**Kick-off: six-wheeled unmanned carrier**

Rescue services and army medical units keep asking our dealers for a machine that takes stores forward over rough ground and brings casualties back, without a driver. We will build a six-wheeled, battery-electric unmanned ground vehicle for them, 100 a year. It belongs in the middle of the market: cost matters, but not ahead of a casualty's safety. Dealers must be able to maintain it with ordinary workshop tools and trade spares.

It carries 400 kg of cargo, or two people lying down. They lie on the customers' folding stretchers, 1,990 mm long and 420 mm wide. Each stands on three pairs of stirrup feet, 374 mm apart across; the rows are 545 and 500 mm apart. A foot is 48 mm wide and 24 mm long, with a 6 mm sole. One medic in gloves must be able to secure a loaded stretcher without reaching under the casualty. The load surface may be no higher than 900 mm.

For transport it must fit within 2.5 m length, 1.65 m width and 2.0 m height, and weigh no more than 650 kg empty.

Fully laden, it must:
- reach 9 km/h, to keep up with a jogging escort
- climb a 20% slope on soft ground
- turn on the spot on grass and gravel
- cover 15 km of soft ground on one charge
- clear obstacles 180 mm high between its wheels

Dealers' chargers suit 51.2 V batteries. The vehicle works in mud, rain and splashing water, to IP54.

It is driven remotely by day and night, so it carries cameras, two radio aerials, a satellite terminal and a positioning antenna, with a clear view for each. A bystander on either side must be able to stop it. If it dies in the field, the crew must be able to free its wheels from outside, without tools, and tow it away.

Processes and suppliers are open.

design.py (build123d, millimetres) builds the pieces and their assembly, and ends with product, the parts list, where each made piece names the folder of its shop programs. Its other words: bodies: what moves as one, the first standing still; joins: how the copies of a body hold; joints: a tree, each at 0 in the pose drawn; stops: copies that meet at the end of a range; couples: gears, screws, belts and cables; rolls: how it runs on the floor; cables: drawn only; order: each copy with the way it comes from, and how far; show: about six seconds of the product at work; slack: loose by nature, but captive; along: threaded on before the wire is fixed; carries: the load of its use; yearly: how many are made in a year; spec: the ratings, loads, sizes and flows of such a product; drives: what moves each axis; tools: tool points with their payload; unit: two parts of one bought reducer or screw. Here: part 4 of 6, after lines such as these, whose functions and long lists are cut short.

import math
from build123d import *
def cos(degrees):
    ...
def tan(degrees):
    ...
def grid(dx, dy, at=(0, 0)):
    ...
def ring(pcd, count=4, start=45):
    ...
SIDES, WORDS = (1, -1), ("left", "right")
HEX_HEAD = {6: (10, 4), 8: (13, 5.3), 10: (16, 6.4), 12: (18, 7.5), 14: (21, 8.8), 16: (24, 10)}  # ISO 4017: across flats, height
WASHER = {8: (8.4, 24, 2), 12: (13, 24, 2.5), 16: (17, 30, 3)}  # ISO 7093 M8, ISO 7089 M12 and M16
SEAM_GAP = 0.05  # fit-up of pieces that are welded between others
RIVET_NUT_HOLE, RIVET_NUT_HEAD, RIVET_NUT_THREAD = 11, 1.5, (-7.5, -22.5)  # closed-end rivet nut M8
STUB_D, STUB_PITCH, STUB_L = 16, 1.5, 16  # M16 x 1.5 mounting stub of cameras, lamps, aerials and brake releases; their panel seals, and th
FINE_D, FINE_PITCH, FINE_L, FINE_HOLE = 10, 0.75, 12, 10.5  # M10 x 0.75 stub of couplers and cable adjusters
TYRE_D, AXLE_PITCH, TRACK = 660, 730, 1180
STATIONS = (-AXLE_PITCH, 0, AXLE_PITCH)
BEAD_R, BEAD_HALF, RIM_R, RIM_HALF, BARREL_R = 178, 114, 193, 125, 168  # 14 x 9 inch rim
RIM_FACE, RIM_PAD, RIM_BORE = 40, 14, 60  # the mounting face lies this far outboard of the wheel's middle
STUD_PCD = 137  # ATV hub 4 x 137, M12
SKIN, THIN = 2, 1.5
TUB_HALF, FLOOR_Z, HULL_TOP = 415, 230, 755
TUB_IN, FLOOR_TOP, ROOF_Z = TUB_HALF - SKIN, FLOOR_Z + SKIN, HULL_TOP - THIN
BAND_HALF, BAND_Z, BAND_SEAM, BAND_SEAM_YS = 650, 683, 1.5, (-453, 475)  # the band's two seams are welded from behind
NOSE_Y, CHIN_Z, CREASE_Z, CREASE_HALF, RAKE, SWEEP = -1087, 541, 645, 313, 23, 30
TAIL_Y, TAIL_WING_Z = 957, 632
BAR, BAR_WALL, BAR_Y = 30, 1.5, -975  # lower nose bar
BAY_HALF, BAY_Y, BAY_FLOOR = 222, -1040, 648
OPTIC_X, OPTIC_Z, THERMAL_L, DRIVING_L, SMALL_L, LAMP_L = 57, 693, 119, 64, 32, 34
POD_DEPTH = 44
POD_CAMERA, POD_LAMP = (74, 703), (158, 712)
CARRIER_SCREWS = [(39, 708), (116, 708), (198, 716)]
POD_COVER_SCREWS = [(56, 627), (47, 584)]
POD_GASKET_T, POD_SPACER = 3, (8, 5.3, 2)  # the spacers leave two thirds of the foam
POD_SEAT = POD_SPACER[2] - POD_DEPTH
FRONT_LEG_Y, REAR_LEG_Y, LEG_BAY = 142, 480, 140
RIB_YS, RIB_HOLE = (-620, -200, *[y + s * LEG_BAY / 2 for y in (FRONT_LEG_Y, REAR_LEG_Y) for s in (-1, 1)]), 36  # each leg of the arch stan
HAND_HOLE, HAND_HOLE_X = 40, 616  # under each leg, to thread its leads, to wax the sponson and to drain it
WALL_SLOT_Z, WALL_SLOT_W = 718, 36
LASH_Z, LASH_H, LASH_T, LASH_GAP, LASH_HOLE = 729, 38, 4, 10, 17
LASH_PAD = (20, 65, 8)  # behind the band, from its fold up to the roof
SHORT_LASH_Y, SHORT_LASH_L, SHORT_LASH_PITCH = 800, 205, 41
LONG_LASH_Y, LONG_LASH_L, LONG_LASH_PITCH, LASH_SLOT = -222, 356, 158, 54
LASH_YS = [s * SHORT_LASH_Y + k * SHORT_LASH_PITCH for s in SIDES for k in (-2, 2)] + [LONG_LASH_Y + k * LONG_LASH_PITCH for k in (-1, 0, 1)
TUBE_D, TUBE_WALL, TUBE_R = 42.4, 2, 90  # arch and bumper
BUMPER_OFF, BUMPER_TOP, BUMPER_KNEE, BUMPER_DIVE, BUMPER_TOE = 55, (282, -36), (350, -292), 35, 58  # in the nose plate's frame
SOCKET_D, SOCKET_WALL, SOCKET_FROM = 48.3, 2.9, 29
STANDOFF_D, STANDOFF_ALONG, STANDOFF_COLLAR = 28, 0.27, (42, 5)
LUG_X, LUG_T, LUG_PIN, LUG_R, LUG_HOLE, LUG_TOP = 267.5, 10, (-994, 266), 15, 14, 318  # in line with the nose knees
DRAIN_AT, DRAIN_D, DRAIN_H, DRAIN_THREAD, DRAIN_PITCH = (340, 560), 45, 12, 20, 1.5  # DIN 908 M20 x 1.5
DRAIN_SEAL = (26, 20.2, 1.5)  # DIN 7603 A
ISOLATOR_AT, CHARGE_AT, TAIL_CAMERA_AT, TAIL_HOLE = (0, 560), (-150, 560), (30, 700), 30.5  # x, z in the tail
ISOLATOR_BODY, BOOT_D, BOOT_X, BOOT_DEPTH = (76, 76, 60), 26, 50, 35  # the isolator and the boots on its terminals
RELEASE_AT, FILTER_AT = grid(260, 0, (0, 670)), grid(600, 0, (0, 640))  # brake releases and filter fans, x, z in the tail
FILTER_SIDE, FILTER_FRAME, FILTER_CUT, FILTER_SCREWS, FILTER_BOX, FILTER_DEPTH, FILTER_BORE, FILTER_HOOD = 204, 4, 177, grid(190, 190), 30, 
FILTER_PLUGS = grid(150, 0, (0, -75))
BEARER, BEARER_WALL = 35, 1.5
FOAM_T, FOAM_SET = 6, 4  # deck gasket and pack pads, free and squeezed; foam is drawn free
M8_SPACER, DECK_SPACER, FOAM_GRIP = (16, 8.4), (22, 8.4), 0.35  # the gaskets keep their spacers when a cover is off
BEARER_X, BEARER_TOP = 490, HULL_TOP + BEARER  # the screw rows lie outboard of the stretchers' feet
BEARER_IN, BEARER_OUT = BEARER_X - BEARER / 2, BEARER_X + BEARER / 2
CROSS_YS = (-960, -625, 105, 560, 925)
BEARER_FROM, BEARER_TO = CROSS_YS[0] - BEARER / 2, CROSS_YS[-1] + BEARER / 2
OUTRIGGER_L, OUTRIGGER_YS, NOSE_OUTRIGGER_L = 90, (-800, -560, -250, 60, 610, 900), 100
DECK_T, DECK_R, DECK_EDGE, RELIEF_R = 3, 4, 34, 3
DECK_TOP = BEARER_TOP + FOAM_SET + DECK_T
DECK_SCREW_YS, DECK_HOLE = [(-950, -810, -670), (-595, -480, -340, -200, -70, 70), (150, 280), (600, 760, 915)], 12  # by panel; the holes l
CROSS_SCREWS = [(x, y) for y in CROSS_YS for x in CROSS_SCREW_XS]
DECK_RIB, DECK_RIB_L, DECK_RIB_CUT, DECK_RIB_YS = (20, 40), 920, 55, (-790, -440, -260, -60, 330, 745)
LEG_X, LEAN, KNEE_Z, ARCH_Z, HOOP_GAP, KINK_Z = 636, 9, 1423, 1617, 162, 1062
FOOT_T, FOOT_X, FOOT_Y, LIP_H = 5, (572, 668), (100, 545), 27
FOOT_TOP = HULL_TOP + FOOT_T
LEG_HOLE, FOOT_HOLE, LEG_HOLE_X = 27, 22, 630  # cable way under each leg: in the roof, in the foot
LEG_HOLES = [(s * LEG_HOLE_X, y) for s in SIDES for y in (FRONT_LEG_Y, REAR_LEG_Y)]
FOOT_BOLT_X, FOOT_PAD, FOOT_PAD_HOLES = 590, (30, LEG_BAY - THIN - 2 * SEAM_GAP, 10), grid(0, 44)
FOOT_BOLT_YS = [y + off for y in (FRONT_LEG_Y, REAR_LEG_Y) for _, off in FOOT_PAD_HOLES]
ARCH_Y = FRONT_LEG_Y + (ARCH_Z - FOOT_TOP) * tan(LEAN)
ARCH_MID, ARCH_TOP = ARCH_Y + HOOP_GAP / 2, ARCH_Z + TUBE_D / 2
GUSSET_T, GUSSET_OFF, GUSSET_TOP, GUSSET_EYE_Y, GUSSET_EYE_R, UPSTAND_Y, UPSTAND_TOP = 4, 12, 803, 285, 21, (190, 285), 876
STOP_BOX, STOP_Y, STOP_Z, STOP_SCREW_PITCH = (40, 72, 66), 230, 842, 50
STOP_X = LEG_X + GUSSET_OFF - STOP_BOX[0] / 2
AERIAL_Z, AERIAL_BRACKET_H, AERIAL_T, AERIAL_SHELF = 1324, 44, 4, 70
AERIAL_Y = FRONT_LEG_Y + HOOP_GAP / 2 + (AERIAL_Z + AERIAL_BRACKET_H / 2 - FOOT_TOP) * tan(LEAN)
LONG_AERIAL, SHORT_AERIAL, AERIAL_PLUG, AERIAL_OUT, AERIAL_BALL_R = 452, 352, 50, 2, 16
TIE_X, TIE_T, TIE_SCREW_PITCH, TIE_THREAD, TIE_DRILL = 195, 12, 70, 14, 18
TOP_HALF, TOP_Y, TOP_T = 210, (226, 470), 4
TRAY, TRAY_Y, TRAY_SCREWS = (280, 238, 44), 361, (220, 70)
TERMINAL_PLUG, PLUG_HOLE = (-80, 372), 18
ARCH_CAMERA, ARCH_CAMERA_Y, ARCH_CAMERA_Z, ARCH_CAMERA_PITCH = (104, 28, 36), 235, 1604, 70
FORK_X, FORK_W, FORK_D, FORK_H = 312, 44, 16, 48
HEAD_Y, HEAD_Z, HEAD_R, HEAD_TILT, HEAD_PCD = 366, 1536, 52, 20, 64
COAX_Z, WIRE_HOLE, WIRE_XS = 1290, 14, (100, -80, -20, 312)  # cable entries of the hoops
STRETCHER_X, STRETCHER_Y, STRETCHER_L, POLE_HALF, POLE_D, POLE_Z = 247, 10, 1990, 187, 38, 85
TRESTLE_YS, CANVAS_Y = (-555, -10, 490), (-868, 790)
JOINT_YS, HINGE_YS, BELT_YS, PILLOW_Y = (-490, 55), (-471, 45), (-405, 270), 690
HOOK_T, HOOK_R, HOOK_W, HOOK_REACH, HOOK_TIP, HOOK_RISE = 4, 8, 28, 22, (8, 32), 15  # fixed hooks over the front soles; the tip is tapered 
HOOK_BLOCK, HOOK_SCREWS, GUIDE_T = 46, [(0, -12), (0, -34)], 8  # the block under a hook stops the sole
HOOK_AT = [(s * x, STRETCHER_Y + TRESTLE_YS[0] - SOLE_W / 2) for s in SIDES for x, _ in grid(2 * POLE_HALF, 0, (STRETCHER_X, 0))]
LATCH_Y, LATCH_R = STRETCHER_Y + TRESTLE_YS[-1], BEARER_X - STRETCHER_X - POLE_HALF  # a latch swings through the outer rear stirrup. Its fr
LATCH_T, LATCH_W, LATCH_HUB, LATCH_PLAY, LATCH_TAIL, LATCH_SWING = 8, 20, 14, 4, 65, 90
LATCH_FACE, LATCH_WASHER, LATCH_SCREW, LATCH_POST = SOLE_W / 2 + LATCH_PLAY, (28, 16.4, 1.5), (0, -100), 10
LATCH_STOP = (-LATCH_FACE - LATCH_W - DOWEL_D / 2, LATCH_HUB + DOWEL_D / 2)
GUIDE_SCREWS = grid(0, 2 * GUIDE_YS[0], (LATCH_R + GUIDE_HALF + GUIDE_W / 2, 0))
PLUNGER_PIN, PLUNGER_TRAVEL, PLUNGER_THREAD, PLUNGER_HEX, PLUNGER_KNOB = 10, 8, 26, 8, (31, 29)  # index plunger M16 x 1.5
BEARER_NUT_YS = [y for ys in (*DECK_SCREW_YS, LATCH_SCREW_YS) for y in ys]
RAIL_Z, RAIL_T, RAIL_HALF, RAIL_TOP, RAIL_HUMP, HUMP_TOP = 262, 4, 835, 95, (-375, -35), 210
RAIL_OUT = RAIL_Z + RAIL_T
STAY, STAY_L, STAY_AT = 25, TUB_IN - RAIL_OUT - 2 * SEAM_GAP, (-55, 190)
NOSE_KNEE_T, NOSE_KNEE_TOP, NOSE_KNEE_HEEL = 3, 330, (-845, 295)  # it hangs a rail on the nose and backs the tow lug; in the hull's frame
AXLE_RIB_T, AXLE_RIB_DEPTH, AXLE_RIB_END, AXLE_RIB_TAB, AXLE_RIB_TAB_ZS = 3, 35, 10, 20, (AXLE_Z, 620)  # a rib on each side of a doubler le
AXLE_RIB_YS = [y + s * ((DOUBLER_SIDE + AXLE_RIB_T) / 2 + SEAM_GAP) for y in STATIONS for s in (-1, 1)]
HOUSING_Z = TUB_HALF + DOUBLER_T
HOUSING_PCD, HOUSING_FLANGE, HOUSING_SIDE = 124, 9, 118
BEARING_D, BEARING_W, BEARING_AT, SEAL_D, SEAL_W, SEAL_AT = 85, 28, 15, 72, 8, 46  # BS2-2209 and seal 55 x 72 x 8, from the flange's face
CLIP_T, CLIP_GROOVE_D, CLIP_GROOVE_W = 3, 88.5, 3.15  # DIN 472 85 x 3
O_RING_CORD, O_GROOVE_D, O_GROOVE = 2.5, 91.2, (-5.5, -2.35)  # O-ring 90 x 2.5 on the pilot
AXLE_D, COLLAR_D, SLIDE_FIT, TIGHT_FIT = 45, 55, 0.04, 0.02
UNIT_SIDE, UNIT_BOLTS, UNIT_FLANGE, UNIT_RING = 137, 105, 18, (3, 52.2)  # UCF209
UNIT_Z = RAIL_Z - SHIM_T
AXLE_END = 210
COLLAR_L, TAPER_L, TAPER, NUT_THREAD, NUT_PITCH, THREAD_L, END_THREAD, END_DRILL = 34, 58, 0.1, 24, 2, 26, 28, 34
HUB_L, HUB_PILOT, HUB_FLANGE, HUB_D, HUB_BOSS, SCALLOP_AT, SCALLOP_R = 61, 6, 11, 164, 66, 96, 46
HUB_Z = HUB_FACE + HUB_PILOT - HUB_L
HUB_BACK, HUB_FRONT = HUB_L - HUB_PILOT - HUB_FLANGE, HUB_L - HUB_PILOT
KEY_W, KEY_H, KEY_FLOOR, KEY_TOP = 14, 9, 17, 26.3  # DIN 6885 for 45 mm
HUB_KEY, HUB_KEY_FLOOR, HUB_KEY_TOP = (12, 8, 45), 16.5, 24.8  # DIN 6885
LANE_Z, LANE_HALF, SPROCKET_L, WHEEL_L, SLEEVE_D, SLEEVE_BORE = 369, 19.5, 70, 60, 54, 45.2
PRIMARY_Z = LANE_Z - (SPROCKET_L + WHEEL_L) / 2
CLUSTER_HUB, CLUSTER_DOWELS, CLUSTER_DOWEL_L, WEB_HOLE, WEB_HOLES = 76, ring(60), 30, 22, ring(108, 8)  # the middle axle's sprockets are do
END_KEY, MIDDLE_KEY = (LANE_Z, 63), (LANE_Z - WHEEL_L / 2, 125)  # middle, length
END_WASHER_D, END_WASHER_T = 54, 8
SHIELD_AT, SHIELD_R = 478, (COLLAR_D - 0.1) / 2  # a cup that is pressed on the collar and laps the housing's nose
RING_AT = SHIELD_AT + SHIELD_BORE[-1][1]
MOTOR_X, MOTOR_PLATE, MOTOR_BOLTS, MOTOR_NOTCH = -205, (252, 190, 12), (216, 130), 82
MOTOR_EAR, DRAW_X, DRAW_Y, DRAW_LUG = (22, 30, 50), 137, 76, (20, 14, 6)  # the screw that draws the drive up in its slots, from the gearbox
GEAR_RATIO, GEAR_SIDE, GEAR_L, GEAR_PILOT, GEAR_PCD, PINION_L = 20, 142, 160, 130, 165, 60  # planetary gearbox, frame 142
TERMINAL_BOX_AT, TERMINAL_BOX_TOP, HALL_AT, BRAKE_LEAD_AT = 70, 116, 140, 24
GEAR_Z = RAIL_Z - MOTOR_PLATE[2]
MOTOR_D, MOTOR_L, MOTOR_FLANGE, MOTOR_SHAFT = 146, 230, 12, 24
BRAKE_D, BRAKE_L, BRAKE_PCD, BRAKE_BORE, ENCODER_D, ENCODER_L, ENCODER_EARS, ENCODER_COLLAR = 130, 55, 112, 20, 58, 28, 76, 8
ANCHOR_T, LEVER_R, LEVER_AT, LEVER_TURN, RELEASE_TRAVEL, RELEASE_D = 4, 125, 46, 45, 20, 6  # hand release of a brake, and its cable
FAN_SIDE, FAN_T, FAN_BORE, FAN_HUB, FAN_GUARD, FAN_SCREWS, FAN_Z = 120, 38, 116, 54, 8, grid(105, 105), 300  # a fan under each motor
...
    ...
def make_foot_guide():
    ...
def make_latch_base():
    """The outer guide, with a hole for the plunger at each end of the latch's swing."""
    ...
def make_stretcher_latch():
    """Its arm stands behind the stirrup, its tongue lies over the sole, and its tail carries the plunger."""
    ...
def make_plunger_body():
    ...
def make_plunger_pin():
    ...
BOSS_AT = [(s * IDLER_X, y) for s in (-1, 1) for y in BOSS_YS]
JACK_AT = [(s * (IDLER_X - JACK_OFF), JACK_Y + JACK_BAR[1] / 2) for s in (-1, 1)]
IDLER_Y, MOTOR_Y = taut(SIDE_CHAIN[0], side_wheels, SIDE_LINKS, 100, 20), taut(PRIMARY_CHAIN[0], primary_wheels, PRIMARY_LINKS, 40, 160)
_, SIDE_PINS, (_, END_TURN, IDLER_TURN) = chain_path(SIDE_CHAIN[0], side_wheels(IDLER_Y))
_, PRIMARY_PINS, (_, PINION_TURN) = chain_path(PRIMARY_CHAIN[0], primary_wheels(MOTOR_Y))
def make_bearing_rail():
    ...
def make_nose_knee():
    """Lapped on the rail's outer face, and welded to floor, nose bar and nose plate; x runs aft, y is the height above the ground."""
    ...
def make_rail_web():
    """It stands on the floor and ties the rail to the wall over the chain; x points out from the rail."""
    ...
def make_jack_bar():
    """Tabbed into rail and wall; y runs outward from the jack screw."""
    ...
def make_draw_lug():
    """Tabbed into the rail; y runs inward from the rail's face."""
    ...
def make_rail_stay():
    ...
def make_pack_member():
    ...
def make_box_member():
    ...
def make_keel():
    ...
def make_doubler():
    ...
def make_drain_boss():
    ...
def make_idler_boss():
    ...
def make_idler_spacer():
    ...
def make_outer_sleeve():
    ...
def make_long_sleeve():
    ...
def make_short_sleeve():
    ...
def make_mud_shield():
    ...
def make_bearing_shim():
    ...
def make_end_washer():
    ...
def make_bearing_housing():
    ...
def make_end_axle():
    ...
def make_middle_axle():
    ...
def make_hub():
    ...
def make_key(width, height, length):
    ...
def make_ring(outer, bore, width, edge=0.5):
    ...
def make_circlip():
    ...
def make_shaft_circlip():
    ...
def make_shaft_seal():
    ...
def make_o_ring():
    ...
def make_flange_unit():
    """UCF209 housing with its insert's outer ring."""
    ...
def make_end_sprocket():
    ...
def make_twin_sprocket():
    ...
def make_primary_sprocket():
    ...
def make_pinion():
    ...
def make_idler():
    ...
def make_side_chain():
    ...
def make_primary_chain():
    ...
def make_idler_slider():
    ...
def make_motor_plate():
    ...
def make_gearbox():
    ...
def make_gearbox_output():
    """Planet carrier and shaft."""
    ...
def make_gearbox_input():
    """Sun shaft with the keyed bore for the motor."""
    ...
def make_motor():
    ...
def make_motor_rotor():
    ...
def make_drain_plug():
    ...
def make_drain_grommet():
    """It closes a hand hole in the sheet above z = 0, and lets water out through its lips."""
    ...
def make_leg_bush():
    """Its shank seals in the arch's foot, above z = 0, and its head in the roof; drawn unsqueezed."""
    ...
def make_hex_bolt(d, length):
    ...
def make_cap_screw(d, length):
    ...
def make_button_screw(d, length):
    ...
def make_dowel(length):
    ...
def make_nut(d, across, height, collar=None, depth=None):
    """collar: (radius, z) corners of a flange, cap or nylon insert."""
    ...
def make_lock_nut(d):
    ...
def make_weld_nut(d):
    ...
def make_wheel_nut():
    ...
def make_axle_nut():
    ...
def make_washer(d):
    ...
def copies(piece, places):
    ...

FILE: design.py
def within(frames, *places):
    """Each of the places in each of the frames."""
    return [frame * place for frame in frames for place in places]


def spots(points, z=0, turn=Rot()):
    return [Pos(x, y, z) * turn for x, y in points]


def both_sides(plane, t):
    """A flat piece of thickness t on a left-hand plane, and the same piece turned over on the right."""
    origin, x, z = (Vector(-v.X, v.Y, v.Z) for v in (plane.origin, plane.x_dir, plane.z_dir))
    return [plane.location, Plane(origin=origin + z * t, x_dir=x, z_dir=-z).location]


def in_pods(points, z, turn=Rot()):
    """Places that face out of both corner pockets."""
    left, right = both_sides(POD, 0)
    return [left * Pos(u, v, z) * turn for u, v in points] + [right * Pos(u, v, -z) * Rot(0, 180, 0) * turn for u, v in points]


def at_latches(z, t):
    """A flat piece of a latch, z above the deck."""
    return both_sides(Plane(origin=(BEARER_X, LATCH_Y, DECK_TOP + z + t), x_dir=(-1, 0, 0), z_dir=(0, 0, -1)), t)


def on_latches(points, z):
    return [Pos(s * (BEARER_X - x), LATCH_Y + y, DECK_TOP + z) for s in SIDES for x, y in points]


OVER, QUARTER = Rot(180, 0, 0), Rot(0, 0, 90)
BAY = Plane.XZ.offset(-BAY_Y).location
TAIL = Plane.XZ.offset(-TAIL_Y - SKIN).location
TAIL_CAMERA, ISOLATOR, CHARGE_SOCKET = within([TAIL], *spots([TAIL_CAMERA_AT, ISOLATOR_AT, CHARGE_AT], 0, OVER))
RELEASES, FILTERS = (within([TAIL], *spots(points, 0, OVER)) for points in (RELEASE_AT, FILTER_AT))
FILTER_HOLES = within(FILTERS, *spots(FILTER_SCREWS))
FANS = [Pos(0, s * MOTOR_X, FAN_Z) for s in SIDES]
FAN_HOLES = within(FANS, *spots(FAN_SCREWS))
OPTICS = [BAY * Pos(s * OPTIC_X, OPTIC_Z, SKIN) for s in (-1, 1)]
SMALL_CAMERAS = in_pods([POD_CAMERA], POD_SEAT + SKIN) + [TAIL_CAMERA]
LAMPS = in_pods([POD_LAMP], POD_SEAT + SKIN)
BUMPER = NOSE.offset(BUMPER_OFF).location
SOCKETS = [BUMPER * Plane(origin=Vector(s * BUMPER_KNEE[0], BUMPER_KNEE[1]) + way * SOCKET_FROM, x_dir=Vector(0, 0, 1) - way * way.Z, z_dir=way).location
           for s in SIDES for way in [Vector(s * BUMPER_WAY.X, BUMPER_WAY.Y, BUMPER_WAY.Z)]]
STANDOFFS = [NOSE.location * Plane(origin=(s * at.X, at.Y, SKIN), x_dir=(s * BUMPER_LEG.X, BUMPER_LEG.Y, 0), z_dir=(0, 0, 1)).location for s in SIDES for at in [Vector(BUMPER_TOP) + BUMPER_LEG * STANDOFF_ALONG]]

DRAINS = spots(grid(2 * DRAIN_AT[0], 0, (0, DRAIN_AT[1])), FLOOR_Z - DRAIN_H)
SHACKLES = [Pos(s * LUG_X, *LUG_PIN) for s in SIDES]
LASH_POINTS = [Plane(origin=(s * BAND_HALF, y, LASH_Z), x_dir=(0, s, 0), z_dir=(s, 0, 0)).location for s in SIDES for y in LASH_YS]
LASH_PLANE = Plane.YZ.offset(BAND_HALF + LASH_GAP)
DECK = Pos(0, 0, DECK_TOP - DECK_T)
DECK_NUTS = [Pos(s * BEARER_X, y, BEARER_TOP) for s in SIDES for y in BEARER_NUT_YS] + spots(CROSS_SCREWS, BEARER_TOP)
DECK_SCREWS = spots([(s * BEARER_X, y) for s in SIDES for ys in DECK_SCREW_YS for y in ys] + CROSS_SCREWS, DECK_TOP)
TUBE_ENDS = [((s * (BEARER_OUT + OUTRIGGER_L), y), (s, 0, 0)) for s in SIDES for y in OUTRIGGER_YS] + [(at, (0, 1, 0)) for at in grid(2 * BEARER_X, 0, (0, BEARER_TO))]
TUBE_ENDS += [(at, (0, -1, 0)) for at in [*grid(2 * BEARER_X, 0, (0, BEARER_FROM)), (0, BEARER_FROM - NOSE_OUTRIGGER_L)]]
HOOKS = spots(HOOK_AT, DECK_TOP)
HOOK_HOLES, GUIDE_HOLES = within(HOOKS, *spots(HOOK_SCREWS)), on_latches(GUIDE_SCREWS, 0)
LATCH_PIVOTS, PLUNGERS = on_latches([(0, 0)], GUIDE_T), on_latches([(-LATCH_TAIL, 0)], GUIDE_T + LATCH_WASHER[2] + PLUNGER_THREAD)
STRETCHERS = [Pos(s * STRETCHER_X, STRETCHER_Y, DECK_TOP) for s in SIDES]
POLES = within(STRETCHERS, *[Pos(s * POLE_HALF, 0, POLE_Z) * Rot(-90, 0, 0) for s in SIDES])
AERIALS = [Pos(s * (LEG_X + AERIAL_OUT), AERIAL_Y, AERIAL_Z + AERIAL_T) for s in SIDES]
AERIAL_BRACKETS = [Plane(origin=(s * (LEG_X - TUBE_D / 2 - AERIAL_T), AERIAL_Y, AERIAL_Z), x_dir=(0, s, 0), z_dir=(s, 0, 0)).location for s in SIDES]
STOPS = [Pos(s * STOP_X, STOP_Y, STOP_Z) for s in SIDES]
HEAD = Pos(0, HEAD_Y, HEAD_Z)
BALL = HEAD * Rot(90 + HEAD_TILT, 0, 0)
PUCK = Pos(FORK_X, ARCH_Y, ARCH_TOP + FORK_H - 8)
AXLES = within(BANKS, *[Pos(x, 0) for x in STATIONS])  # left front, middle, rear; right rear, middle, front
SHAFTS = within(BANKS, *[Pos(x, 0) * Rot(0, 0, turn) for x, turn in zip(STATIONS, (180 - END_TURN, 90, END_TURN))])  # x points at the keyway
MIDDLE_SHAFTS, END_SHAFTS = SHAFTS[1::3], [shaft for k, shaft in enumerate(SHAFTS) if k % 3 != 1]
WHEELS = within(SHAFTS, Pos(0, 0, TRACK / 2))
HOUSINGS = within(AXLES, Pos(0, 0, HOUSING_Z))
LANES = within(BANKS, Pos(0, 0, LANE_Z) * Rot(0, 180, 0), Pos(0, 0, LANE_Z))
IDLERS = within(LANES, Pos(IDLER_X, IDLER_Y))
BOSSES = within(BANKS, *spots(BOSS_AT))
JACKS = within(BANKS, *spots([(x, 0) for x, _ in JACK_AT], LANE_Z, Rot(-90, 0, 0)))
DRAW_LUGS = within(BANKS, Pos(MOTOR_X + DRAW_X, MOTOR_Y + DRAW_Y, RAIL_Z) * Rot(-90, 0, 0))
GEARBOXES = within(BANKS, Pos(MOTOR_X, MOTOR_Y, GEAR_Z))
OUTPUTS = within(GEARBOXES, Rot(0, 0, PINION_TURN))
MOTORS = within(GEARBOXES, Pos(0, 0, -GEAR_L))
BRAKES = within(MOTORS, Pos(0, 0, -MOTOR_L - ANCHOR_T))
ANCHORS = within(BRAKES, Rot(0, 0, LEVER_TURN))
LEVERS, ADJUSTERS = within(ANCHORS, Pos(0, 0, -LEVER_AT)), within(ANCHORS, Pos(LEVER_R, 0, ANCHOR_T))
ENCODERS = within(BRAKES, Pos(0, 0, -BRAKE_L))
MOUNT_BOLTS = within(GEARBOXES, *spots(grid(*MOTOR_BOLTS)))
UNIT_BOLT_AT = within(AXLES, *spots(grid(UNIT_BOLTS, UNIT_BOLTS)))
SHAFT_ENDS = within(SHAFTS, Pos(0, 0, UNIT_Z - UNIT_RING[1]) * OVER) + within(OUTPUTS, Pos(0, 0, PRIMARY_Z + PINION_L / 2 - GEAR_Z))
CONTROLLERS = within(BANKS, Pos(MOTOR_X, CONTROLLER_Y, TUB_IN - SEAT_T))
PACKS = [Pos(0, s * PACK_Y, PACK_Z) for s in (-1, 1)]
STRAPS = [Pos(0, s * PACK_Y + k * STRAP_OFF, MEMBER_TOP) for s in (-1, 1) for k in (-1, 1)]
STRAP_NUTS = within(STRAPS, *spots(grid(2 * STRAP_BOLT_X, 0)))
CONTROL, POWER = BOXES = [Pos(0, s * BOX_Y, BOX_Z) for s in (-1, 1)]
MOUNTS = within(BOXES, *spots(sorted(grid(*BOX_MOUNTS), key=lambda at: at[1])))
RIVET_NUTS = DECK_NUTS + STRAP_NUTS + within(MOUNTS, Pos(0, 0, MEMBER_TOP - BOX_Z))
MODULE_SCREWS = within([CONTROL], *spots(CONTROL_SCREWS)) + within([POWER], *spots(POWER_SCREWS))
POD_HOLES, LID_HOLES = in_pods(CARRIER_SCREWS + POD_COVER_SCREWS, -POD_DEPTH), within(BOXES, *spots(grid(*LID_SCREWS), BOX[2]))
BOARD_POSTS = within([CONTROL], *spots(BOARD_SCREW_AT))
STUB_NUTS = within(OPTICS + SMALL_CAMERAS[:2] + LAMPS + [TAIL_CAMERA] + RELEASES, OVER * Pos(0, 0, SKIN)) + within(AERIALS, OVER * Pos(0, 0, AERIAL_T))
LUGS = [POWER * Pos(x, BUS_Y, POST_SEAT) * Rot(0, 0, -90) for x in POWER_XS]
MAIN_LUGS = [POWER * Pos(x, y + POLE_PITCH / 2, POST_SEAT) * QUARTER for x, y in (FUSE_AT, CONTACTOR_AT)]
LINKS = [POWER * Pos(x, BUS_Y, POST_SEAT) for x, _ in (FUSE_AT, CONTACTOR_AT)]
LINK_ENDS = within(LINKS, Pos(), Pos(0, FUSE_AT[1] - POLE_PITCH / 2 - BUS_Y))
BUSHES = within([Pos(0, 0, FOOT_TOP)], *[facing(*entry) for entry in FRONT_HOOP_HOLES + REAR_HOOP_HOLES], *spots(grid(2 * STOP_X, 0, (0, STOP_Y))))
FOOT_BOLTS = [Pos(s * FOOT_BOLT_X, y, FOOT_TOP) for s in SIDES for y in FOOT_BOLT_YS]
COUPLERS = [facing((s * x, CROSS_YS[2] + THIN / 2, WALL_SLOT_Z), (0, 1, 0)) for s in SIDES for x in COUPLER_XS]
COAX_COUPLERS = (1, 3, 7)
COMBS = within(BOXES, Plane.XZ.offset(BOX[1] / 2 - SKIN - COMB_T).location, Plane.XZ.offset(SKIN - BOX[1] / 2).location)


# ---- Cables
def cable(d, colour, *corners):
    """A cable on the hull through corners (x, y, z), bent at 3.3 diameters, or at a corner's fourth number."""
    points = [Vector(*tuple(c)[:3]) for c in corners]
    ways = [(b - a).normalized() for a, b in zip(points, points[1:])]
    through = [(points[0], ways[0])]
    for corner, point, before, after in zip(corners[1:], points[1:], ways, ways[1:]):
        reach = (*corner, 3.3 * d)[3] * tan(before.get_angle(after) / 2)
        through += [(point - before * reach, before), (point + after * reach, after)]
    through.append((points[-1], ways[-1]))
    return {"d": d, "finish": f"{colour} rubber", "through": [["hull", [round(v, 2) for v in point], [round(v, 4) for v in way]] for point, way in through]}


def point(frame, *at):
    return tuple((frame * Pos(*at)).position)


def out_of_box(name, y):
    """From a plug in the control box, up and out through its comb to y."""
    x, plug_y, z = point(CONTROL, *PLUGS[name])
    return [(x, plug_y, z), (x, plug_y, BOX_Z + SIGNAL_H), (x, y, BOX_Z + SIGNAL_H)]


def loom(name, side, lane, to_y):
    """From a plug in the control box, up onto a chain guard and aft along it."""
    x, y = side * (LANE_X - lane * LANE_PITCH), BOX[1] / 2 - BOX_Y + 23 + 7 * lane
    return [*out_of_box(name, y), (PLUGS[name][0], y, LOOM_Z), (x, y, LOOM_Z), (x, to_y, LOOM_Z)]


def arch_lead(d, colour, name, side, lane, way_y, *run):
    """Two cables: from the control box to the lane's coupler, and from there through the cable way at way_y and along run."""
    low, x = loom(name, side, lane, 20), side * COUPLER_XS[lane - 1]
    front, rear = ((x, CROSS_YS[2] + (THIN + s * COUPLER_L) / 2, WALL_SLOT_Z) for s in (-1, 1))
    return cable(d, colour, *low, (x, 20, WALL_SLOT_Z), front), cable(d, colour, rear, (x, way_y, WALL_SLOT_Z), *run)


def up_front_leg(d, name, side, lane, hole, *run):
    """Inside the front hoop to one of its holes, and along run."""
    off, y = 8 * lane - 12, FRONT_LEG_Y + 10 * lane
    return arch_lead(d, "black", name, side, lane, y, (side * 460, y, WALL_SLOT_Z), (side * LEG_HOLE_X, leg_y(WALL_SLOT_Z) + off, WALL_SLOT_Z),
                     *[(side * x, y + off, z + FOOT_TOP, TUBE_R) for x, y, z in SHOULDER], (WIRE_XS[hole] + side * 45, ARCH_Y, ARCH_Z + 1.5 * off), (WIRE_XS[hole], ARCH_Y, ARCH_Z), *run)


def aerial_lead(name, side):
    x, y, z = point(AERIALS[side < 0], 0, 0, -AERIAL_PLUG)
    inside = leg_y(COAX_Z) + HOOP_GAP
    return arch_lead(4.5, "black", name, side, 4, REAR_LEG_Y, (side * LEG_HOLE_X, REAR_LEG_Y + (FOOT_TOP - WALL_SLOT_Z) * tan(SPLAY), WALL_SLOT_Z), (side * LEG_X, KINK_Y, KINK_Z, TUBE_R),
                     (side * LEG_X, inside, COAX_Z), (side * LEG_X, y + 32, COAX_Z + (inside - y - 32) * tan(LEAN)), (x, y + 32, z - 54), (x, y, z - 54), (x, y, z))


def stop_lead(name, side):
    x, y = side * (TUB_HALF + BAND_HALF - THIN) / 2, FRONT_LEG_Y + 30
    return arch_lead(5, "yellow", name, side, 3, y, (x, y, WALL_SLOT_Z), (x, STOP_Y, WALL_SLOT_Z), (side * STOP_X, STOP_Y, WALL_SLOT_Z), (side * STOP_X, STOP_Y, STOP_Z - STOP_BOX[2] / 2 - 10))


def jumper(box, a, b, z, d=5, colour="blue"):
    return cable(d, colour, point(box, *a), point(box, *a[:2], z), point(box, *b[:2], z), point(box, *b))


def out_of_power_box(name, plug):
    """From a plug in the power box to the inside of its comb."""
    x, side = POWER_BOX_SIGNALS[name]
    if side > 0:
        return [point(POWER, *plug), point(POWER, *plug[:2], SIGNAL_H)]
    return [point(POWER, *plug), point(POWER, *plug[:2], SIGNAL_H - 12), point(POWER, x, -60, SIGNAL_H)]


def to_power_box(name, side, lane, plug):
    run, x = loom(name, side, lane, 646 - 10 * lane), POWER_BOX_SIGNALS[name][0]
    y = run[-1][1]
    return cable(6, "grey", *run, (x, y, LOOM_Z), (x, y, BOX_Z + SIGNAL_H), *out_of_power_box(name, plug)[::-1])


def fan_leads(rear_plug, front_plug):
    """From the converter to the first fan of each pair, and on to the second."""
    aft, fore = out_of_power_box("filter fans", rear_plug), out_of_power_box("motor fans", front_plug)
    (x, _, z), down, y = aft[-1], (fore[-1][0], 590), TAIL_Y - 100
    out, first, second, _ = [point(fan, *plug, -FILTER_BOX - 10) for fan in FILTERS for plug in FILTER_PLUGS]
    loop = [(out[0], out[1] - 22, out[2]), *[(end[0] + by, out[1] - 22, out[2] + 20) for end, by in ((out, -40), (second, 40))], (second[0], out[1] - 22, out[2])]
    beside = lambda k, s: [point(FANS[k], s * (FAN_SIDE / 2 + off), 30, FAN_T / 2) for off in (32, 10)]
    return [cable(5, "grey", *aft, (x, y, z), (x, y, first[2]), (first[0], y, first[2]), first), cable(5, "grey", out, *loop, second),
            cable(5, "grey", *fore, (*down, z), (*down, FLOOR_TOP + 12), (*beside(1, 1)[0][:2], FLOOR_TOP + 12), *beside(1, 1)), cable(5, "grey", *beside(1, -1)[::-1], *beside(0, -1))]


def release_cable(k, *run):
    """From a brake's lever to its handle; wire and sheath are drawn as one."""
    (x, y), mouth = RELEASE_HANGERS[k], point(RELEASES[k], 0, 0, -STUB_L - RELEASE_TRAVEL - 14)
    run = [*run, *[(x, y + off, HULL_TOP - HANGER_DROP + RELEASE_D / 2) for off in (-260, 50)], point(RELEASES[k], 0, 0, -220)]
    sheath = cable(RELEASE_D, "black", point(ADJUSTERS[k], 0, 0, -FINE_L), *[(*corner, 70) for corner in run], mouth)
    way = sheath["through"]
    lever, handle = [f"{WORDS[k]} brake lever", point(LEVERS[k], LEVER_R, 0, -4), way[0][2]], [f"{WORDS[k]} release", point(RELEASES[k], 0, 0, -STUB_L - RELEASE_TRAVEL - 4), way[-1][2]]
    return {**sheath, "through": [lever, *way, handle]}


def lug(k):
    return point(LUGS[k], LUG_L, 0, POWER_PORT / 2)


def pack_plug(k):
    return point(PACKS[k // 2], PACK_POLES[k % 2][0], LUG_L, PACK[2] + PACK_PLUG_H)


def power_lead(colour, k, *run, cross_y=574):
    """35 mm2, along run, then across and down in front of the power box to its lug k."""
    x, y, z = lug(k)
    return cable(12, colour, *run, (x, cross_y, run[-1][2]), (x, 574, z), (x, y, z))


def hung(k, d=12):
    """The level stretch of a cable in hanger k."""
    return [(HANGER_XS[k], CROSS_YS[2] + off, HULL_TOP - HANGER_DROP + d / 2) for off in (-50, 50)]


def beside_pack(colour, k, x, z, *run, cross_y=574):
    """A power lead that passes the rear pack at x and z, so that the pack lifts out."""
    return power_lead(colour, k, *run, (x, 460, z), (x, cross_y, z), cross_y=cross_y)


def pole(bank, name, out=0):
    return point(CONTROLLERS[bank], *CONTROLLER_POLES[name], -CONTROLLER[2] - 10 - out)


def drive_leads(bank):
    """Phases, Hall sensors and encoder of one motor."""
    leads = []
    for phase in "UVW":
        end = point(MOTORS[bank], CONTROLLER_POLES[phase][0], TERMINAL_BOX_TOP, -TERMINAL_BOX_AT)
        leads.append(cable(12, "orange", pole(bank, phase), (*end[:2], pole(bank, phase)[2]), end))
    for name, end in (("hall", point(MOTORS[bank], 0, 88, -HALL_AT)), ("encoder", point(ENCODERS[bank], 0, 42, -ENCODER_L / 2))):
        _, y, z = pole(bank, name)
        leads.append(cable(6, "grey", pole(bank, name), (end[0], y, z), (*end[:2], z), end))
    return leads


def aft_lead(name, z, end, *via):
    run = out_of_box(name, -545)
    return cable(6, "grey", *run, (*run[-1][:2], z), *[(*p, z) for p in via], (*end[:2], z), end)


def front_lead(name, frame, y, *via):
    run = out_of_box(name, y)
    behind = point(frame, 0, 0, -STUB_L - 22)
    return cable(5, "blue", *run, (*run[-1][:2], (*via, behind)[0][2]), *via, behind, point(frame, 0, 0, -STUB_L))


def isolator_lead(k, side):
    """95 mm2, from main lug k up to the isolator's terminal on that side."""
    start = point(MAIN_LUGS[k], MAIN_LUG_L, 0, MAIN_PORT / 2)
    bow, boot = (point(ISOLATOR, side * x, 0, -BOOT_DEPTH) for x in (BOOT_X + MAIN_BOW, BOOT_X))
    return cable(MAIN_PORT, "red", start, (start[0], bow[1], start[2]), bow, boot)


def charge_lead(colour, name, plug, off):
    run = out_of_power_box(name, plug)
    (x, _, z), y, pin = run[-1], TAIL_Y - 88, CHARGE_AT[1] + off
    return cable(6, colour, *run, (x, y, z), (x, y, pin), (CHARGE_AT[0], y, pin), (CHARGE_AT[0], TAIL_Y + SKIN - 26, pin))


def harness():
    post_top, main_top = (POST_SEAT + t + HEX_HEAD[8][1] for t in (PALM_T, MAIN_PALM_T))
    converter_top = SKIN + CONVERTER[2] + 10
    fuse_out, fuse_in, diode_out, diode_in = [(*at, SKIN + CHARGE_FUSE[2] + 10) for middle in (CHARGE_FUSE_AT, CHARGE_DIODE_AT) for at in grid(CHARGE_FUSE_PITCH, 0, middle)]
    interlock, coil = [(CONTACTOR_AT[0] + x, CONTACTOR_AT[1] + y, SKIN + 52) for x, y in CONTACTOR_PLUGS]
    off_pack = lambda k: [pack_plug(k), (pack_plug(k)[0], -350, pack_plug(k)[2]), (pack_plug(k)[0], -270, 632), (HANGER_XS[k], -20, 715), *hung(k)]
    off_pole = lambda bank, name, x: [pole(bank, name), (x, *pole(bank, name)[1:])]
    rear_post = FUSE_AT[1] + POLE_PITCH / 2
    pack_plugs = [point(pack, *plug, PACK[2] + 10) for pack in PACKS for plug in PACK_PLUGS]
    return [
        beside_pack("red", 0, HANGER_XS[0] - 10, 600, *off_pack(0)),
        beside_pack("black", 3, HANGER_XS[1], 682, *off_pack(1)),
        power_lead("red", 1, pack_plug(2)),
        power_lead("black", 4, pack_plug(3)),
        beside_pack("red", 7, HANGER_XS[2], 628, *off_pole(0, "plus", HANGER_XS[2]), *hung(2)),
        beside_pack("black", 5, HANGER_XS[3], 652, *off_pole(0, "minus", HANGER_XS[3]), *hung(3)),
        beside_pack("red", 6, -HANGER_XS[3], 625, *off_pole(1, "plus", -HANGER_XS[3]), cross_y=546),
        beside_pack("black", 2, -HANGER_XS[2], 650, *off_pole(1, "minus", -HANGER_XS[2])),
        isolator_lead(0, -1),
        isolator_lead(1, 1),
        jumper(POWER, (CONTACTOR_AT[0], rear_post + 3, main_top), fuse_out, 96, 6, "red"),
        jumper(POWER, fuse_in, diode_out, 56, 6, "red"),
        charge_lead("red", "charge", diode_in, -8),
        charge_lead("black", "charge minus", (-BUS_PITCH / 2, BUS_Y, post_top), 0),
        charge_lead("grey", "pilot", interlock, 8),
        *drive_leads(0),
        *drive_leads(1),
        jumper(POWER, (CONTACTOR_AT[0], rear_post - 3, main_top), (*CONVERTER_PLUGS[0], converter_top), 95, 5, "red"),
        jumper(POWER, (1.5 * BUS_PITCH, BUS_Y, post_top), (*CONVERTER_PLUGS[1], converter_top), 95, 5, "black"),
        to_power_box("computer supply", -1, 5, (*CONVERTER_PLUGS[2], converter_top)),
        to_power_box("supply", -1, 6, (*CONVERTER_PLUGS[3], converter_top)),
        to_power_box("contactor", 1, 6, coil),
        *fan_leads(*[(*plug, converter_top) for plug in CONVERTER_PLUGS[4:]]),
        release_cable(0, point(ADJUSTERS[0], 0, 0, 240), *hung(5, RELEASE_D)),
        release_cable(1, point(ADJUSTERS[1], 0, 0, 240), (-110, 130, 700)),
        cable(6, "violet", *loom("drive bus", 1, 0, pole(0, "bus in")[1]), (LANE_X, *pole(0, "bus in")[1:]), pole(0, "bus in")),
        cable(6, "violet", pole(0, "bus out"), pole(0, "bus out", 30), (200, -170, 615), (-170, 60, 615), pole(1, "bus in", 160)[:2] + (628,), pole(1, "bus in", 75)[:2] + (628,), pole(1, "bus in", 30), pole(1, "bus in")),
        aft_lead("pack bus", 595, pack_plugs[1]),
        cable(6, "violet", pack_plugs[0], (*pack_plugs[0][:2], 620), *hung(4, 6), (*pack_plugs[3][:2], 620), pack_plugs[3]),
        aft_lead("left brake", 582, point(BRAKES[0], 0, 88, -BRAKE_LEAD_AT), (-225, -545), (-225, -280)),
        aft_lead("right brake", 582, point(BRAKES[1], 0, 88, -BRAKE_LEAD_AT), (225, -545), (225, 60)),
        *stop_lead("left stop", 1),
        *stop_lead("right stop", -1),
        *aerial_lead("left aerial", 1),
        *aerial_lead("right aerial", -1),
        *up_front_leg(5, "head", 1, 1, 0, (WIRE_XS[0], HEAD_Y, ARCH_Z), (54, HEAD_Y, ARCH_Z)),
        *up_front_leg(5, "terminal", -1, 2, 1, (*TERMINAL_PLUG, ARCH_Z), (*TERMINAL_PLUG, ARCH_TOP - 2)),
        *up_front_leg(5, "arch camera", -1, 1, 2, (WIRE_XS[2], ARCH_CAMERA_Y + ARCH_CAMERA[1] / 2 + 4, ARCH_Z)),
        *up_front_leg(3, "position", 1, 2, 3, (FORK_X, ARCH_Y + 34, ARCH_Z), point(PUCK, 0, 34, 0), point(PUCK, 0, 23, 0)),
        cable(5, "blue", *loom("tail camera", 1, 5, 700), (LANE_X - 5 * LANE_PITCH, 700, TAIL_CAMERA_AT[1]), point(TAIL_CAMERA, 0, 0, -120), point(TAIL_CAMERA, 0, 0, -STUB_L)),
        front_lead("thermal", OPTICS[0], -950),
        front_lead("driving", OPTICS[1], -950),
        *[front_lead(f"{word} pod", SMALL_CAMERAS[k], -925, (s * 400, -930, WALL_SLOT_Z - 4)) for k, (word, s) in enumerate(zip(WORDS, SIDES))],
        *[front_lead(f"{word} lamp", LAMPS[k], -890, (s * 430, -895, WALL_SLOT_Z)) for k, (word, s) in enumerate(zip(WORDS, SIDES))],
        *[jumper(CONTROL, PLUGS[a], PLUGS[b], 66) for a, b in (("router link", "switch link"), ("supply out", "switch supply"), ("computer data", "switch data"), ("computer", "computer port"))],
    ]


if __name__ == "__main__":
    assembly = Compound(children=[
        Pos(0, 0, FLOOR_Z) * make_floor(),  # Floor-1
        *copies(make_side_wall(), both_sides(Plane.YZ.offset(TUB_IN), SKIN)),  # Side wall

        *copies(make_axle_rib(), [both_sides(Plane(origin=(TUB_HALF, y + AXLE_RIB_T / 2, 0), x_dir=(1, 0, 0), z_dir=(0, -1, 0)), AXLE_RIB_T)[k] for k in (0, 1) for y in AXLE_RIB_YS[::SIDES[k]]]),  # Axle rib
        TAIL * make_tail_plate(),  # Tail plate-1
        *copies(make_nose_bar(), [Pos(0, BAR_Y + BAR / 2, FLOOR_Z + BAR / 2), NOSE.location * Pos(0, (CHIN_Z - CREASE_Z) / cos(RAKE) - BAR / 2, -BAR / 2)]),  # Nose bar
        NOSE.location * make_nose_plate(),  # Nose plate-1
        BROW.location * make_brow(),  # Brow-1
        *copies(make_cheek(), both_sides(CHEEK, SKIN)),  # Cheek
        HOOD.location * make_hood(),  # Hood-1
        BAY * make_sensor_bay(),  # Sensor bay-1
        Pos(0, 0, BAND_Z) * make_left_sponson(),  # Left sponson-1
        Pos(0, 0, BAND_Z) * make_right_sponson(),  # Right sponson-1
        *copies(make_sponson_rib(), [at for y in RIB_YS for at in both_sides(Plane(origin=(TUB_HALF, y + THIN / 2, BAND_Z + THIN), x_dir=(1, 0, 0), z_dir=(0, -1, 0)), THIN)]),  # Sponson rib
        *copies(make_drain_grommet(), [Pos(s * HAND_HOLE_X, y, BAND_Z) for s in SIDES for y in (FRONT_LEG_Y, REAR_LEG_Y)]),  # Drain grommet
        *copies(make_lashing_pad(), within(LASH_POINTS, Pos(0, 0, -THIN - LASH_PAD[2]))),  # Lashing pad
        *copies(make_pod_back(), both_sides(POD.offset(-POD_DEPTH - SKIN), SKIN)),  # Pod back
        both_sides(POD, 0)[0] * make_left_pod_skirt(),  # Left pod skirt-1
        both_sides(POD, 0)[1] * make_right_pod_skirt(),  # Right pod skirt-1
        *copies(make_bezel(), both_sides(POD, SKIN)),  # Bezel
        *copies(make_pod_carrier(), both_sides(POD.offset(POD_SEAT), SKIN)),  # Pod carrier
        *copies(make_pod_cover(), both_sides(POD.offset(POD_SEAT), SKIN)),  # Pod cover
        *copies(make_carrier_gasket(), both_sides(POD.offset(-POD_DEPTH), POD_GASKET_T)),  # Carrier gasket
        *copies(make_cover_gasket(), both_sides(POD.offset(-POD_DEPTH), POD_GASKET_T)),  # Cover gasket
        *copies(make_ring(*POD_SPACER, 0.1), POD_HOLES),  # Pod spacer
        Pos(0, 0, ROOF_Z) * make_roof(),  # Roof-1
        *copies(make_foot_pad(), [Pos(s * FOOT_BOLT_X, y, ROOF_Z - FOOT_PAD[2]) for s in SIDES for y in (FRONT_LEG_Y, REAR_LEG_Y)]),  # Foot pad
        *copies(make_long_bearer(), spots(grid(2 * BEARER_X, 0, (0, (BEARER_FROM + BEARER_TO) / 2)), HULL_TOP + BEARER / 2, QUARTER)),  # Long bearer
        *copies(make_cross_bearer(), [Pos(0, y, HULL_TOP + BEARER / 2) for y in CROSS_YS]),  # Cross bearer
        *copies(make_outrigger(), [Pos(s * (BEARER_OUT + OUTRIGGER_L / 2), y, HULL_TOP + BEARER / 2) for s in SIDES for y in OUTRIGGER_YS]),  # Outrigger
        Pos(0, BEARER_FROM - NOSE_OUTRIGGER_L / 2, HULL_TOP + BEARER / 2) * QUARTER * make_nose_outrigger(),  # Nose outrigger-1
        *copies(make_tube_plug(), [facing((*at, HULL_TOP + BEARER / 2), way) for at, way in TUBE_ENDS]),  # Tube plug
        BUMPER * make_bumper(),  # Bumper-1
        *copies(make_bumper_socket(), SOCKETS),  # Bumper socket
        *copies(make_bumper_standoff(), STANDOFFS),  # Bumper standoff
        *copies(make_standoff_collar(), STANDOFFS),  # Standoff collar
        *copies(make_tow_lug(), within(SHACKLES, Plane.YZ.offset(-LUG_T / 2).location)),  # Tow lug
        *copies(make_shackle(), SHACKLES),  # Shackle
        *copies(make_shackle_pin(), within(SHACKLES, Rot(0, -90, 0))),  # Shackle pin
        *copies(make_short_lashing_rail(), within(both_sides(LASH_PLANE, LASH_T), *spots(grid(2 * SHORT_LASH_Y, 0, (0, LASH_Z))))),  # Short lashing rail
        *copies(make_long_lashing_rail(), within(both_sides(LASH_PLANE, LASH_T), Pos(LONG_LASH_Y, LASH_Z))),  # Long lashing rail
        Pos(0, 0, BEARER_TOP) * make_deck_gasket(),  # Deck gasket-1
        *copies(make_ring(*DECK_SPACER, FOAM_SET - RIVET_NUT_HEAD, 0.2), within(DECK_NUTS, Pos(0, 0, RIVET_NUT_HEAD))),  # Deck spacer
        DECK * make_front_deck(),  # Front deck-1
        DECK * make_main_deck(),  # Main deck-1
        DECK * make_arch_deck(),  # Arch deck-1
        DECK * make_rear_deck(),  # Rear deck-1
        *copies(make_deck_rib(), [DECK * Pos(0, y) * OVER for y in DECK_RIB_YS]),  # Deck rib
        *copies(make_leg_bush(), spots(LEG_HOLES, HULL_TOP)),  # Leg bush
        Pos(0, 0, FOOT_TOP - FOOT_T) * make_left_arch_foot(),  # Left arch foot-1
        Pos(0, 0, FOOT_TOP - FOOT_T) * make_right_arch_foot(),  # Right arch foot-1
        Pos(0, 0, FOOT_TOP) * make_front_hoop(),  # Front hoop-1
        Pos(0, 0, FOOT_TOP) * make_rear_hoop(),  # Rear hoop-1
        *copies(make_arch_gusset(), both_sides(Plane.YZ.offset(LEG_X + GUSSET_OFF), GUSSET_T)),  # Arch gusset
        *copies(make_arch_tie(), within(both_sides(Plane.YZ.offset(TIE_X - TIE_T / 2), TIE_T), Pos(ARCH_MID, ARCH_Z))),  # Arch tie
        *copies(make_aerial_bracket(), AERIAL_BRACKETS),  # Aerial bracket
        AERIALS[0] * make_long_aerial(),  # Long aerial-1
        AERIALS[1] * make_short_aerial(),  # Short aerial-1
        Pos(0, 0, ARCH_TOP) * make_top_plate(),  # Top plate-1
        Pos(0, TRAY_Y, ARCH_TOP + TOP_T) * make_terminal_tray(),  # Terminal tray-1
        Pos(0, TRAY_Y, ARCH_TOP + TOP_T + SKIN) * make_satellite_terminal(),  # Satellite terminal-1
        Pos(FORK_X, ARCH_Y, ARCH_TOP) * make_antenna_fork(),  # Antenna fork-1
        PUCK * make_position_antenna(),  # Position antenna-1
        Pos(0, ARCH_CAMERA_Y, ARCH_CAMERA_Z) * make_arch_camera(),  # Arch camera-1
        HEAD * make_camera_base(),  # Camera base-1
        HEAD * make_camera_yoke(),  # Camera yoke-1
        BALL * make_camera_ball(),  # Camera ball-1
        BALL * Pos(0, 0, 33) * make_camera_face(),  # Camera face-1
        BALL * Pos(0, 0, 37) * make_camera_ring(),  # Camera ring-1
        *copies(make_stop_box(), STOPS),  # Stop box
        *copies(make_stop_button(), within(STOPS, Pos(0, 0, STOP_BOX[2] / 2 + 11))),  # Stop button
        OPTICS[0] * make_thermal_camera(),  # Thermal camera-1
        OPTICS[0] * Pos(0, 0, THERMAL_L) * make_lens(64),  # Thermal lens-1
        OPTICS[1] * make_driving_camera(),  # Driving camera-1
        OPTICS[1] * Pos(0, 0, DRIVING_L) * make_lens(50),  # Driving lens-1
        *copies(make_small_camera(), SMALL_CAMERAS),  # Small camera
        *copies(make_lens(40), within(SMALL_CAMERAS, Pos(0, 0, SMALL_L))),  # Small lens
        *copies(make_lamp(), LAMPS),  # Lamp
        *copies(make_lamp_lens(), within(LAMPS, Pos(0, 0, LAMP_L))),  # Lamp lens
        *copies(make_tyre(), WHEELS),  # Tyre
        *copies(make_rim(), WHEELS),  # Rim
        *copies(make_rim_rivets(), within(WHEELS, Pos(0, 0, RIM_HALF))),  # Rim rivets
        *copies(make_hub_cap(), within(WHEELS, Pos(0, 0, 66))),  # Hub cap
        *copies(make_stretcher_pole(), POLES),  # Stretcher pole
        *copies(make_stretcher_grip(), within(POLES, Pos(0, 0, STRETCHER_L / 2 - 4), OVER * Pos(0, 0, STRETCHER_L / 2 - 4))),  # Stretcher grip
        *copies(make_stretcher_trestle(), within(STRETCHERS, *[Plane.XZ.offset(-y).location for y in TRESTLE_YS])),  # Stretcher trestle
        *copies(make_stretcher_canvas(), STRETCHERS),  # Stretcher canvas
        *copies(make_stretcher_belt(), within(STRETCHERS, *[Pos(0, y) for y in BELT_YS])),  # Stretcher belt
        *copies(make_stretcher_pillow(), within(STRETCHERS, Pos(0, PILLOW_Y))),  # Stretcher pillow
        *copies(make_hook_block(), HOOKS),  # Hook block
        *copies(make_stretcher_hook(), within(HOOKS, Pos(0, 0, GUIDE_T))),  # Stretcher hook
        *copies(make_button_screw(6, 25), within(HOOK_HOLES, Pos(0, 0, GUIDE_T + HOOK_T))),  # Hook screw
        *copies(make_foot_guide(), at_latches(0, GUIDE_T)),  # Foot guide
        *copies(make_button_screw(6, 20), within(GUIDE_HOLES, Pos(0, 0, GUIDE_T))),  # Guide screw
        *copies(make_lock_nut(6), within(HOOK_HOLES + GUIDE_HOLES, OVER * Pos(0, 0, DECK_T))),  # Deck lock nut
        *copies(make_latch_base(), at_latches(0, GUIDE_T)),  # Latch base
        *copies(make_button_screw(8, 35), on_latches([LATCH_SCREW], GUIDE_T)),  # Latch base screw
        *copies(make_dowel(2 * GUIDE_T), on_latches([LATCH_STOP], 0.5)),  # Latch stop
        *copies(make_ring(*M8_SPACER, LATCH_POST, 0.3), LATCH_PIVOTS),  # Latch post
        *copies(make_ring(*LATCH_WASHER, 0.1), LATCH_PIVOTS),  # Thrust washer
        *copies(make_stretcher_latch(), at_latches(GUIDE_T + LATCH_WASHER[2], LATCH_T)),  # Stretcher latch
        *copies(make_button_screw(8, 45), within(LATCH_PIVOTS, Pos(0, 0, LATCH_POST + WASHER[8][2]))),  # Latch screw
        *copies(make_plunger_body(), PLUNGERS),  # Plunger body
        *copies(make_plunger_pin(), PLUNGERS),  # Plunger pin
        *copies(make_nut(STUB_D, 24, 8), within(PLUNGERS, Pos(0, 0, LATCH_T - PLUNGER_THREAD))),  # Plunger nut
        Pos(0, 0, FLOOR_TOP) * make_keel(),  # Keel-1
        *copies(make_bearing_rail(), within(BANKS, Pos(0, 0, RAIL_Z))),  # Bearing rail
        *copies(make_rail_stay(), within(BANKS, Pos(*STAY_AT, (RAIL_OUT + TUB_IN) / 2) * Rot(0, 90, 180))),  # Rail stay
        *copies(make_rail_web(), within(BANKS, Pos(RAIL_WEB_X + SKIN / 2, 0, RAIL_OUT + SEAM_GAP) * Rot(0, -90, 0))),  # Rail web
        *copies(make_nose_knee(), both_sides(Plane.YZ.offset(RAIL_OUT), NOSE_KNEE_T)),  # Nose knee
        *copies(make_jack_bar(), within(JACKS, Pos(0, 0, JACK_Y + JACK_BAR[1]) * OVER)),  # Jack bar
        *copies(make_hex_bolt(8, JACK_L), within(JACKS, Pos(0, 0, IDLER_Y + SLIDER_EAR[2] + JACK_L))),  # Jack screw
        *copies(make_nut(8, 13, 6.8), within(JACKS, Pos(0, 0, JACK_Y + JACK_BAR[1]))),  # Jack nut
        *copies(make_draw_lug(), DRAW_LUGS),  # Draw lug
        *copies(make_cap_screw(6, 45), within(DRAW_LUGS, Pos(0, MOTOR_PLATE[2] / 2, DRAW_LUG[2]))),  # Draw screw
        *copies(make_pack_member(), within(STRAPS, Pos(0, 0, -MEMBER / 2))),  # Pack member
        *copies(make_box_member(), [Pos(0, s * BOX_Y + k * BOX_MOUNTS[1] / 2, MEMBER_TOP - MEMBER / 2) for s in (-1, 1) for k in (-1, 1)]),  # Box member
        *copies(make_doubler(), within(AXLES, Pos(0, 0, TUB_HALF))),  # Doubler
        *copies(make_drain_boss(), DRAINS),  # Drain boss
        *copies(make_ring(*DRAIN_SEAL, 0.1), within(DRAINS, OVER)),  # Drain washer
        *copies(make_drain_plug(), within(DRAINS, OVER * Pos(0, 0, DRAIN_SEAL[2]))),  # Drain plug
        *copies(make_bearing_housing(), HOUSINGS),  # Bearing housing
        *copies(make_hex_bolt(10, 20), within(HOUSINGS, *spots(ring(HOUSING_PCD), HOUSING_FLANGE))),  # Housing bolt
        *copies(make_o_ring(), within(HOUSINGS, Pos(0, 0, sum(O_GROOVE) / 2))),  # Housing seal
        *copies(make_ring(BEARING_D, 58.1, BEARING_W, 1), within(HOUSINGS, Pos(0, 0, BEARING_AT))),  # Roller bearing outer ring
        *copies(make_ring(58, AXLE_D, BEARING_W, 1), within(HOUSINGS, Pos(0, 0, BEARING_AT))),  # Roller bearing inner ring
        *copies(make_circlip(), within(HOUSINGS, Pos(0, 0, BEARING_AT - CLIP_T - 0.05))),  # Circlip
        *copies(make_shaft_seal(), within(HOUSINGS, Pos(0, 0, SEAL_AT))),  # Shaft seal
        *copies(make_bearing_shim(), within(AXLES, Pos(0, 0, UNIT_Z))),  # Bearing shim
        *copies(make_flange_unit(), within(AXLES, Pos(0, 0, UNIT_Z) * OVER)),  # Flange bearing
        *copies(make_ring(56.8, AXLE_D, UNIT_RING[1] - UNIT_RING[0]), within(AXLES, Pos(0, 0, UNIT_Z - UNIT_RING[1]))),  # Flange bearing inner ring
        *copies(make_hex_bolt(14, 35), within(UNIT_BOLT_AT, Pos(0, 0, UNIT_Z - UNIT_FLANGE) * OVER)),  # Flange bolt
        *copies(make_weld_nut(14), within(UNIT_BOLT_AT, Pos(0, 0, RAIL_OUT))),  # Flange nut
        *copies(make_end_axle(), within(END_SHAFTS, Pos(0, 0, AXLE_END))),  # End axle
        *copies(make_middle_axle(), within(MIDDLE_SHAFTS, Pos(0, 0, AXLE_END))),  # Middle axle
        *copies(make_key(KEY_W, KEY_H, END_KEY[1]), within(END_SHAFTS, Pos(KEY_FLOOR, 0, END_KEY[0]))),  # End key
        *copies(make_key(KEY_W, KEY_H, MIDDLE_KEY[1]), within(MIDDLE_SHAFTS, Pos(KEY_FLOOR, 0, MIDDLE_KEY[0]))),  # Middle key
        *copies(make_key(*HUB_KEY), within(SHAFTS, Pos(HUB_KEY_FLOOR, 0, HUB_Z + TAPER_L / 2))),  # Hub key
        *copies(make_outer_sleeve(), within(SHAFTS, Pos(0, 0, LANE_Z + SPROCKET_L / 2))),  # Outer sleeve
        *copies(make_long_sleeve(), within(END_SHAFTS, Pos(0, 0, UNIT_Z - UNIT_RING[0]))),  # Long sleeve
        *copies(make_short_sleeve(), within(MIDDLE_SHAFTS, Pos(0, 0, UNIT_Z - UNIT_RING[0]))),  # Short sleeve
        *copies(make_end_washer(), SHAFT_ENDS),  # End washer
        *copies(make_hex_bolt(12, 35), within(SHAFT_ENDS, Pos(0, 0, END_WASHER_T))),  # End bolt
        *copies(make_mud_shield(), within(SHAFTS, Pos(0, 0, SHIELD_AT))),  # Mud shield
        *copies(make_shaft_circlip(), within(SHAFTS, Pos(0, 0, RING_AT + 0.05))),  # Shaft circlip
        *copies(make_hub(), within(SHAFTS, Pos(0, 0, HUB_Z))),  # Hub
        *copies(make_axle_nut(), within(SHAFTS, Pos(0, 0, HUB_Z + HUB_L))),  # Axle nut
        *copies(make_cap_screw(12, 45), within(SHAFTS, *spots(ring(STUD_PCD), HUB_Z + HUB_BACK, OVER))),  # Wheel stud
        *copies(make_wheel_nut(), within(WHEELS, *spots(ring(STUD_PCD), RIM_FACE + RIM_PAD))),  # Wheel nut
        *copies(make_end_sprocket(), within(LANES, Pos(AXLE_PITCH, 0) * Rot(0, 0, END_TURN))),  # End sprocket

        *copies(make_twin_sprocket(), within(MIDDLE_SHAFTS, Pos(0, 0, LANE_Z))),  # Twin sprocket
        *copies(make_primary_sprocket(), within(MIDDLE_SHAFTS, Pos(0, 0, PRIMARY_Z))),  # Primary sprocket
        *copies(make_dowel(CLUSTER_DOWEL_L), within(MIDDLE_SHAFTS, *spots(CLUSTER_DOWELS, PRIMARY_Z + (WHEEL_L - CLUSTER_DOWEL_L) / 2))),  # Cluster dowel
        *copies(make_pinion(), within(OUTPUTS, Pos(0, 0, PRIMARY_Z - GEAR_Z))),  # Drive sprocket
        *copies(make_side_chain(), within(LANES, Pos(0, 0, LANE_HALF))),  # Side chain
        *copies(make_primary_chain(), within(BANKS, Pos(0, 0, PRIMARY_Z))),  # Primary chain
        *copies(make_idler(), within(IDLERS, Pos(0, 0, LANE_HALF) * Rot(0, 0, IDLER_TURN))),  # Idler sprocket
        *copies(make_ring(26, 16.1, IDLER_W), within(IDLERS, Pos(0, 0, LANE_HALF - IDLER_W / 2))),  # Idler inner ring
        *copies(make_washer(16), within(IDLERS, Pos(0, 0, SLIDER_T / 2))),  # Idler washer
        *copies(make_hex_bolt(16, 50), within(IDLERS, Pos(0, 0, LANE_HALF + IDLER_W / 2))),  # Idler bolt
        *copies(make_nut(16, 24, 8), within(IDLERS, OVER * Pos(0, 0, SLIDER_T / 2))),  # Idler lock nut
        *copies(make_idler_slider(), within(IDLERS, Pos(0, 0, -SLIDER_T / 2))),  # Idler slider
        *copies(make_idler_boss(), within(BOSSES, Pos(0, 0, TUB_IN) * OVER)),  # Idler boss
        *copies(make_idler_spacer(), within(BOSSES, Pos(0, 0, RAIL_OUT))),  # Idler spacer
        *copies(make_washer(12), within(BOSSES, Pos(0, 0, RAIL_Z) * OVER)),  # Slider washer
        *copies(make_hex_bolt(12, 140), within(BOSSES, Pos(0, 0, RAIL_Z - WASHER[12][2]) * OVER)),  # Slider bolt
        *copies(make_motor_plate(), GEARBOXES),  # Motor plate
        *copies(make_washer(12), within(MOUNT_BOLTS, OVER)),  # Mount washer
        *copies(make_hex_bolt(12, 30), within(MOUNT_BOLTS, OVER * Pos(0, 0, WASHER[12][2]))),  # Mount bolt
        *copies(make_weld_nut(12), within(MOUNT_BOLTS, Pos(0, 0, RAIL_OUT - GEAR_Z))),  # Mount nut
        *copies(make_gearbox(), GEARBOXES),  # Gearbox
        *copies(make_gearbox_output(), OUTPUTS),  # Gearbox output
        *copies(make_gearbox_input(), GEARBOXES),  # Gearbox input
        *copies(make_hex_bolt(12, 30), within(GEARBOXES, *spots(ring(GEAR_PCD), MOTOR_PLATE[2]))),  # Gearbox bolt
        *copies(make_motor(), MOTORS),  # Motor stator
        *copies(make_motor_rotor(), MOTORS),  # Motor rotor
        *copies(make_cap_screw(8, 30), within(MOTORS, *spots(ring(GEAR_PCD), -MOTOR_FLANGE, OVER))),  # Motor screw
        *copies(make_key(8, 7, 32), within(MOTORS, Pos(8, 0, 28))),  # Motor key
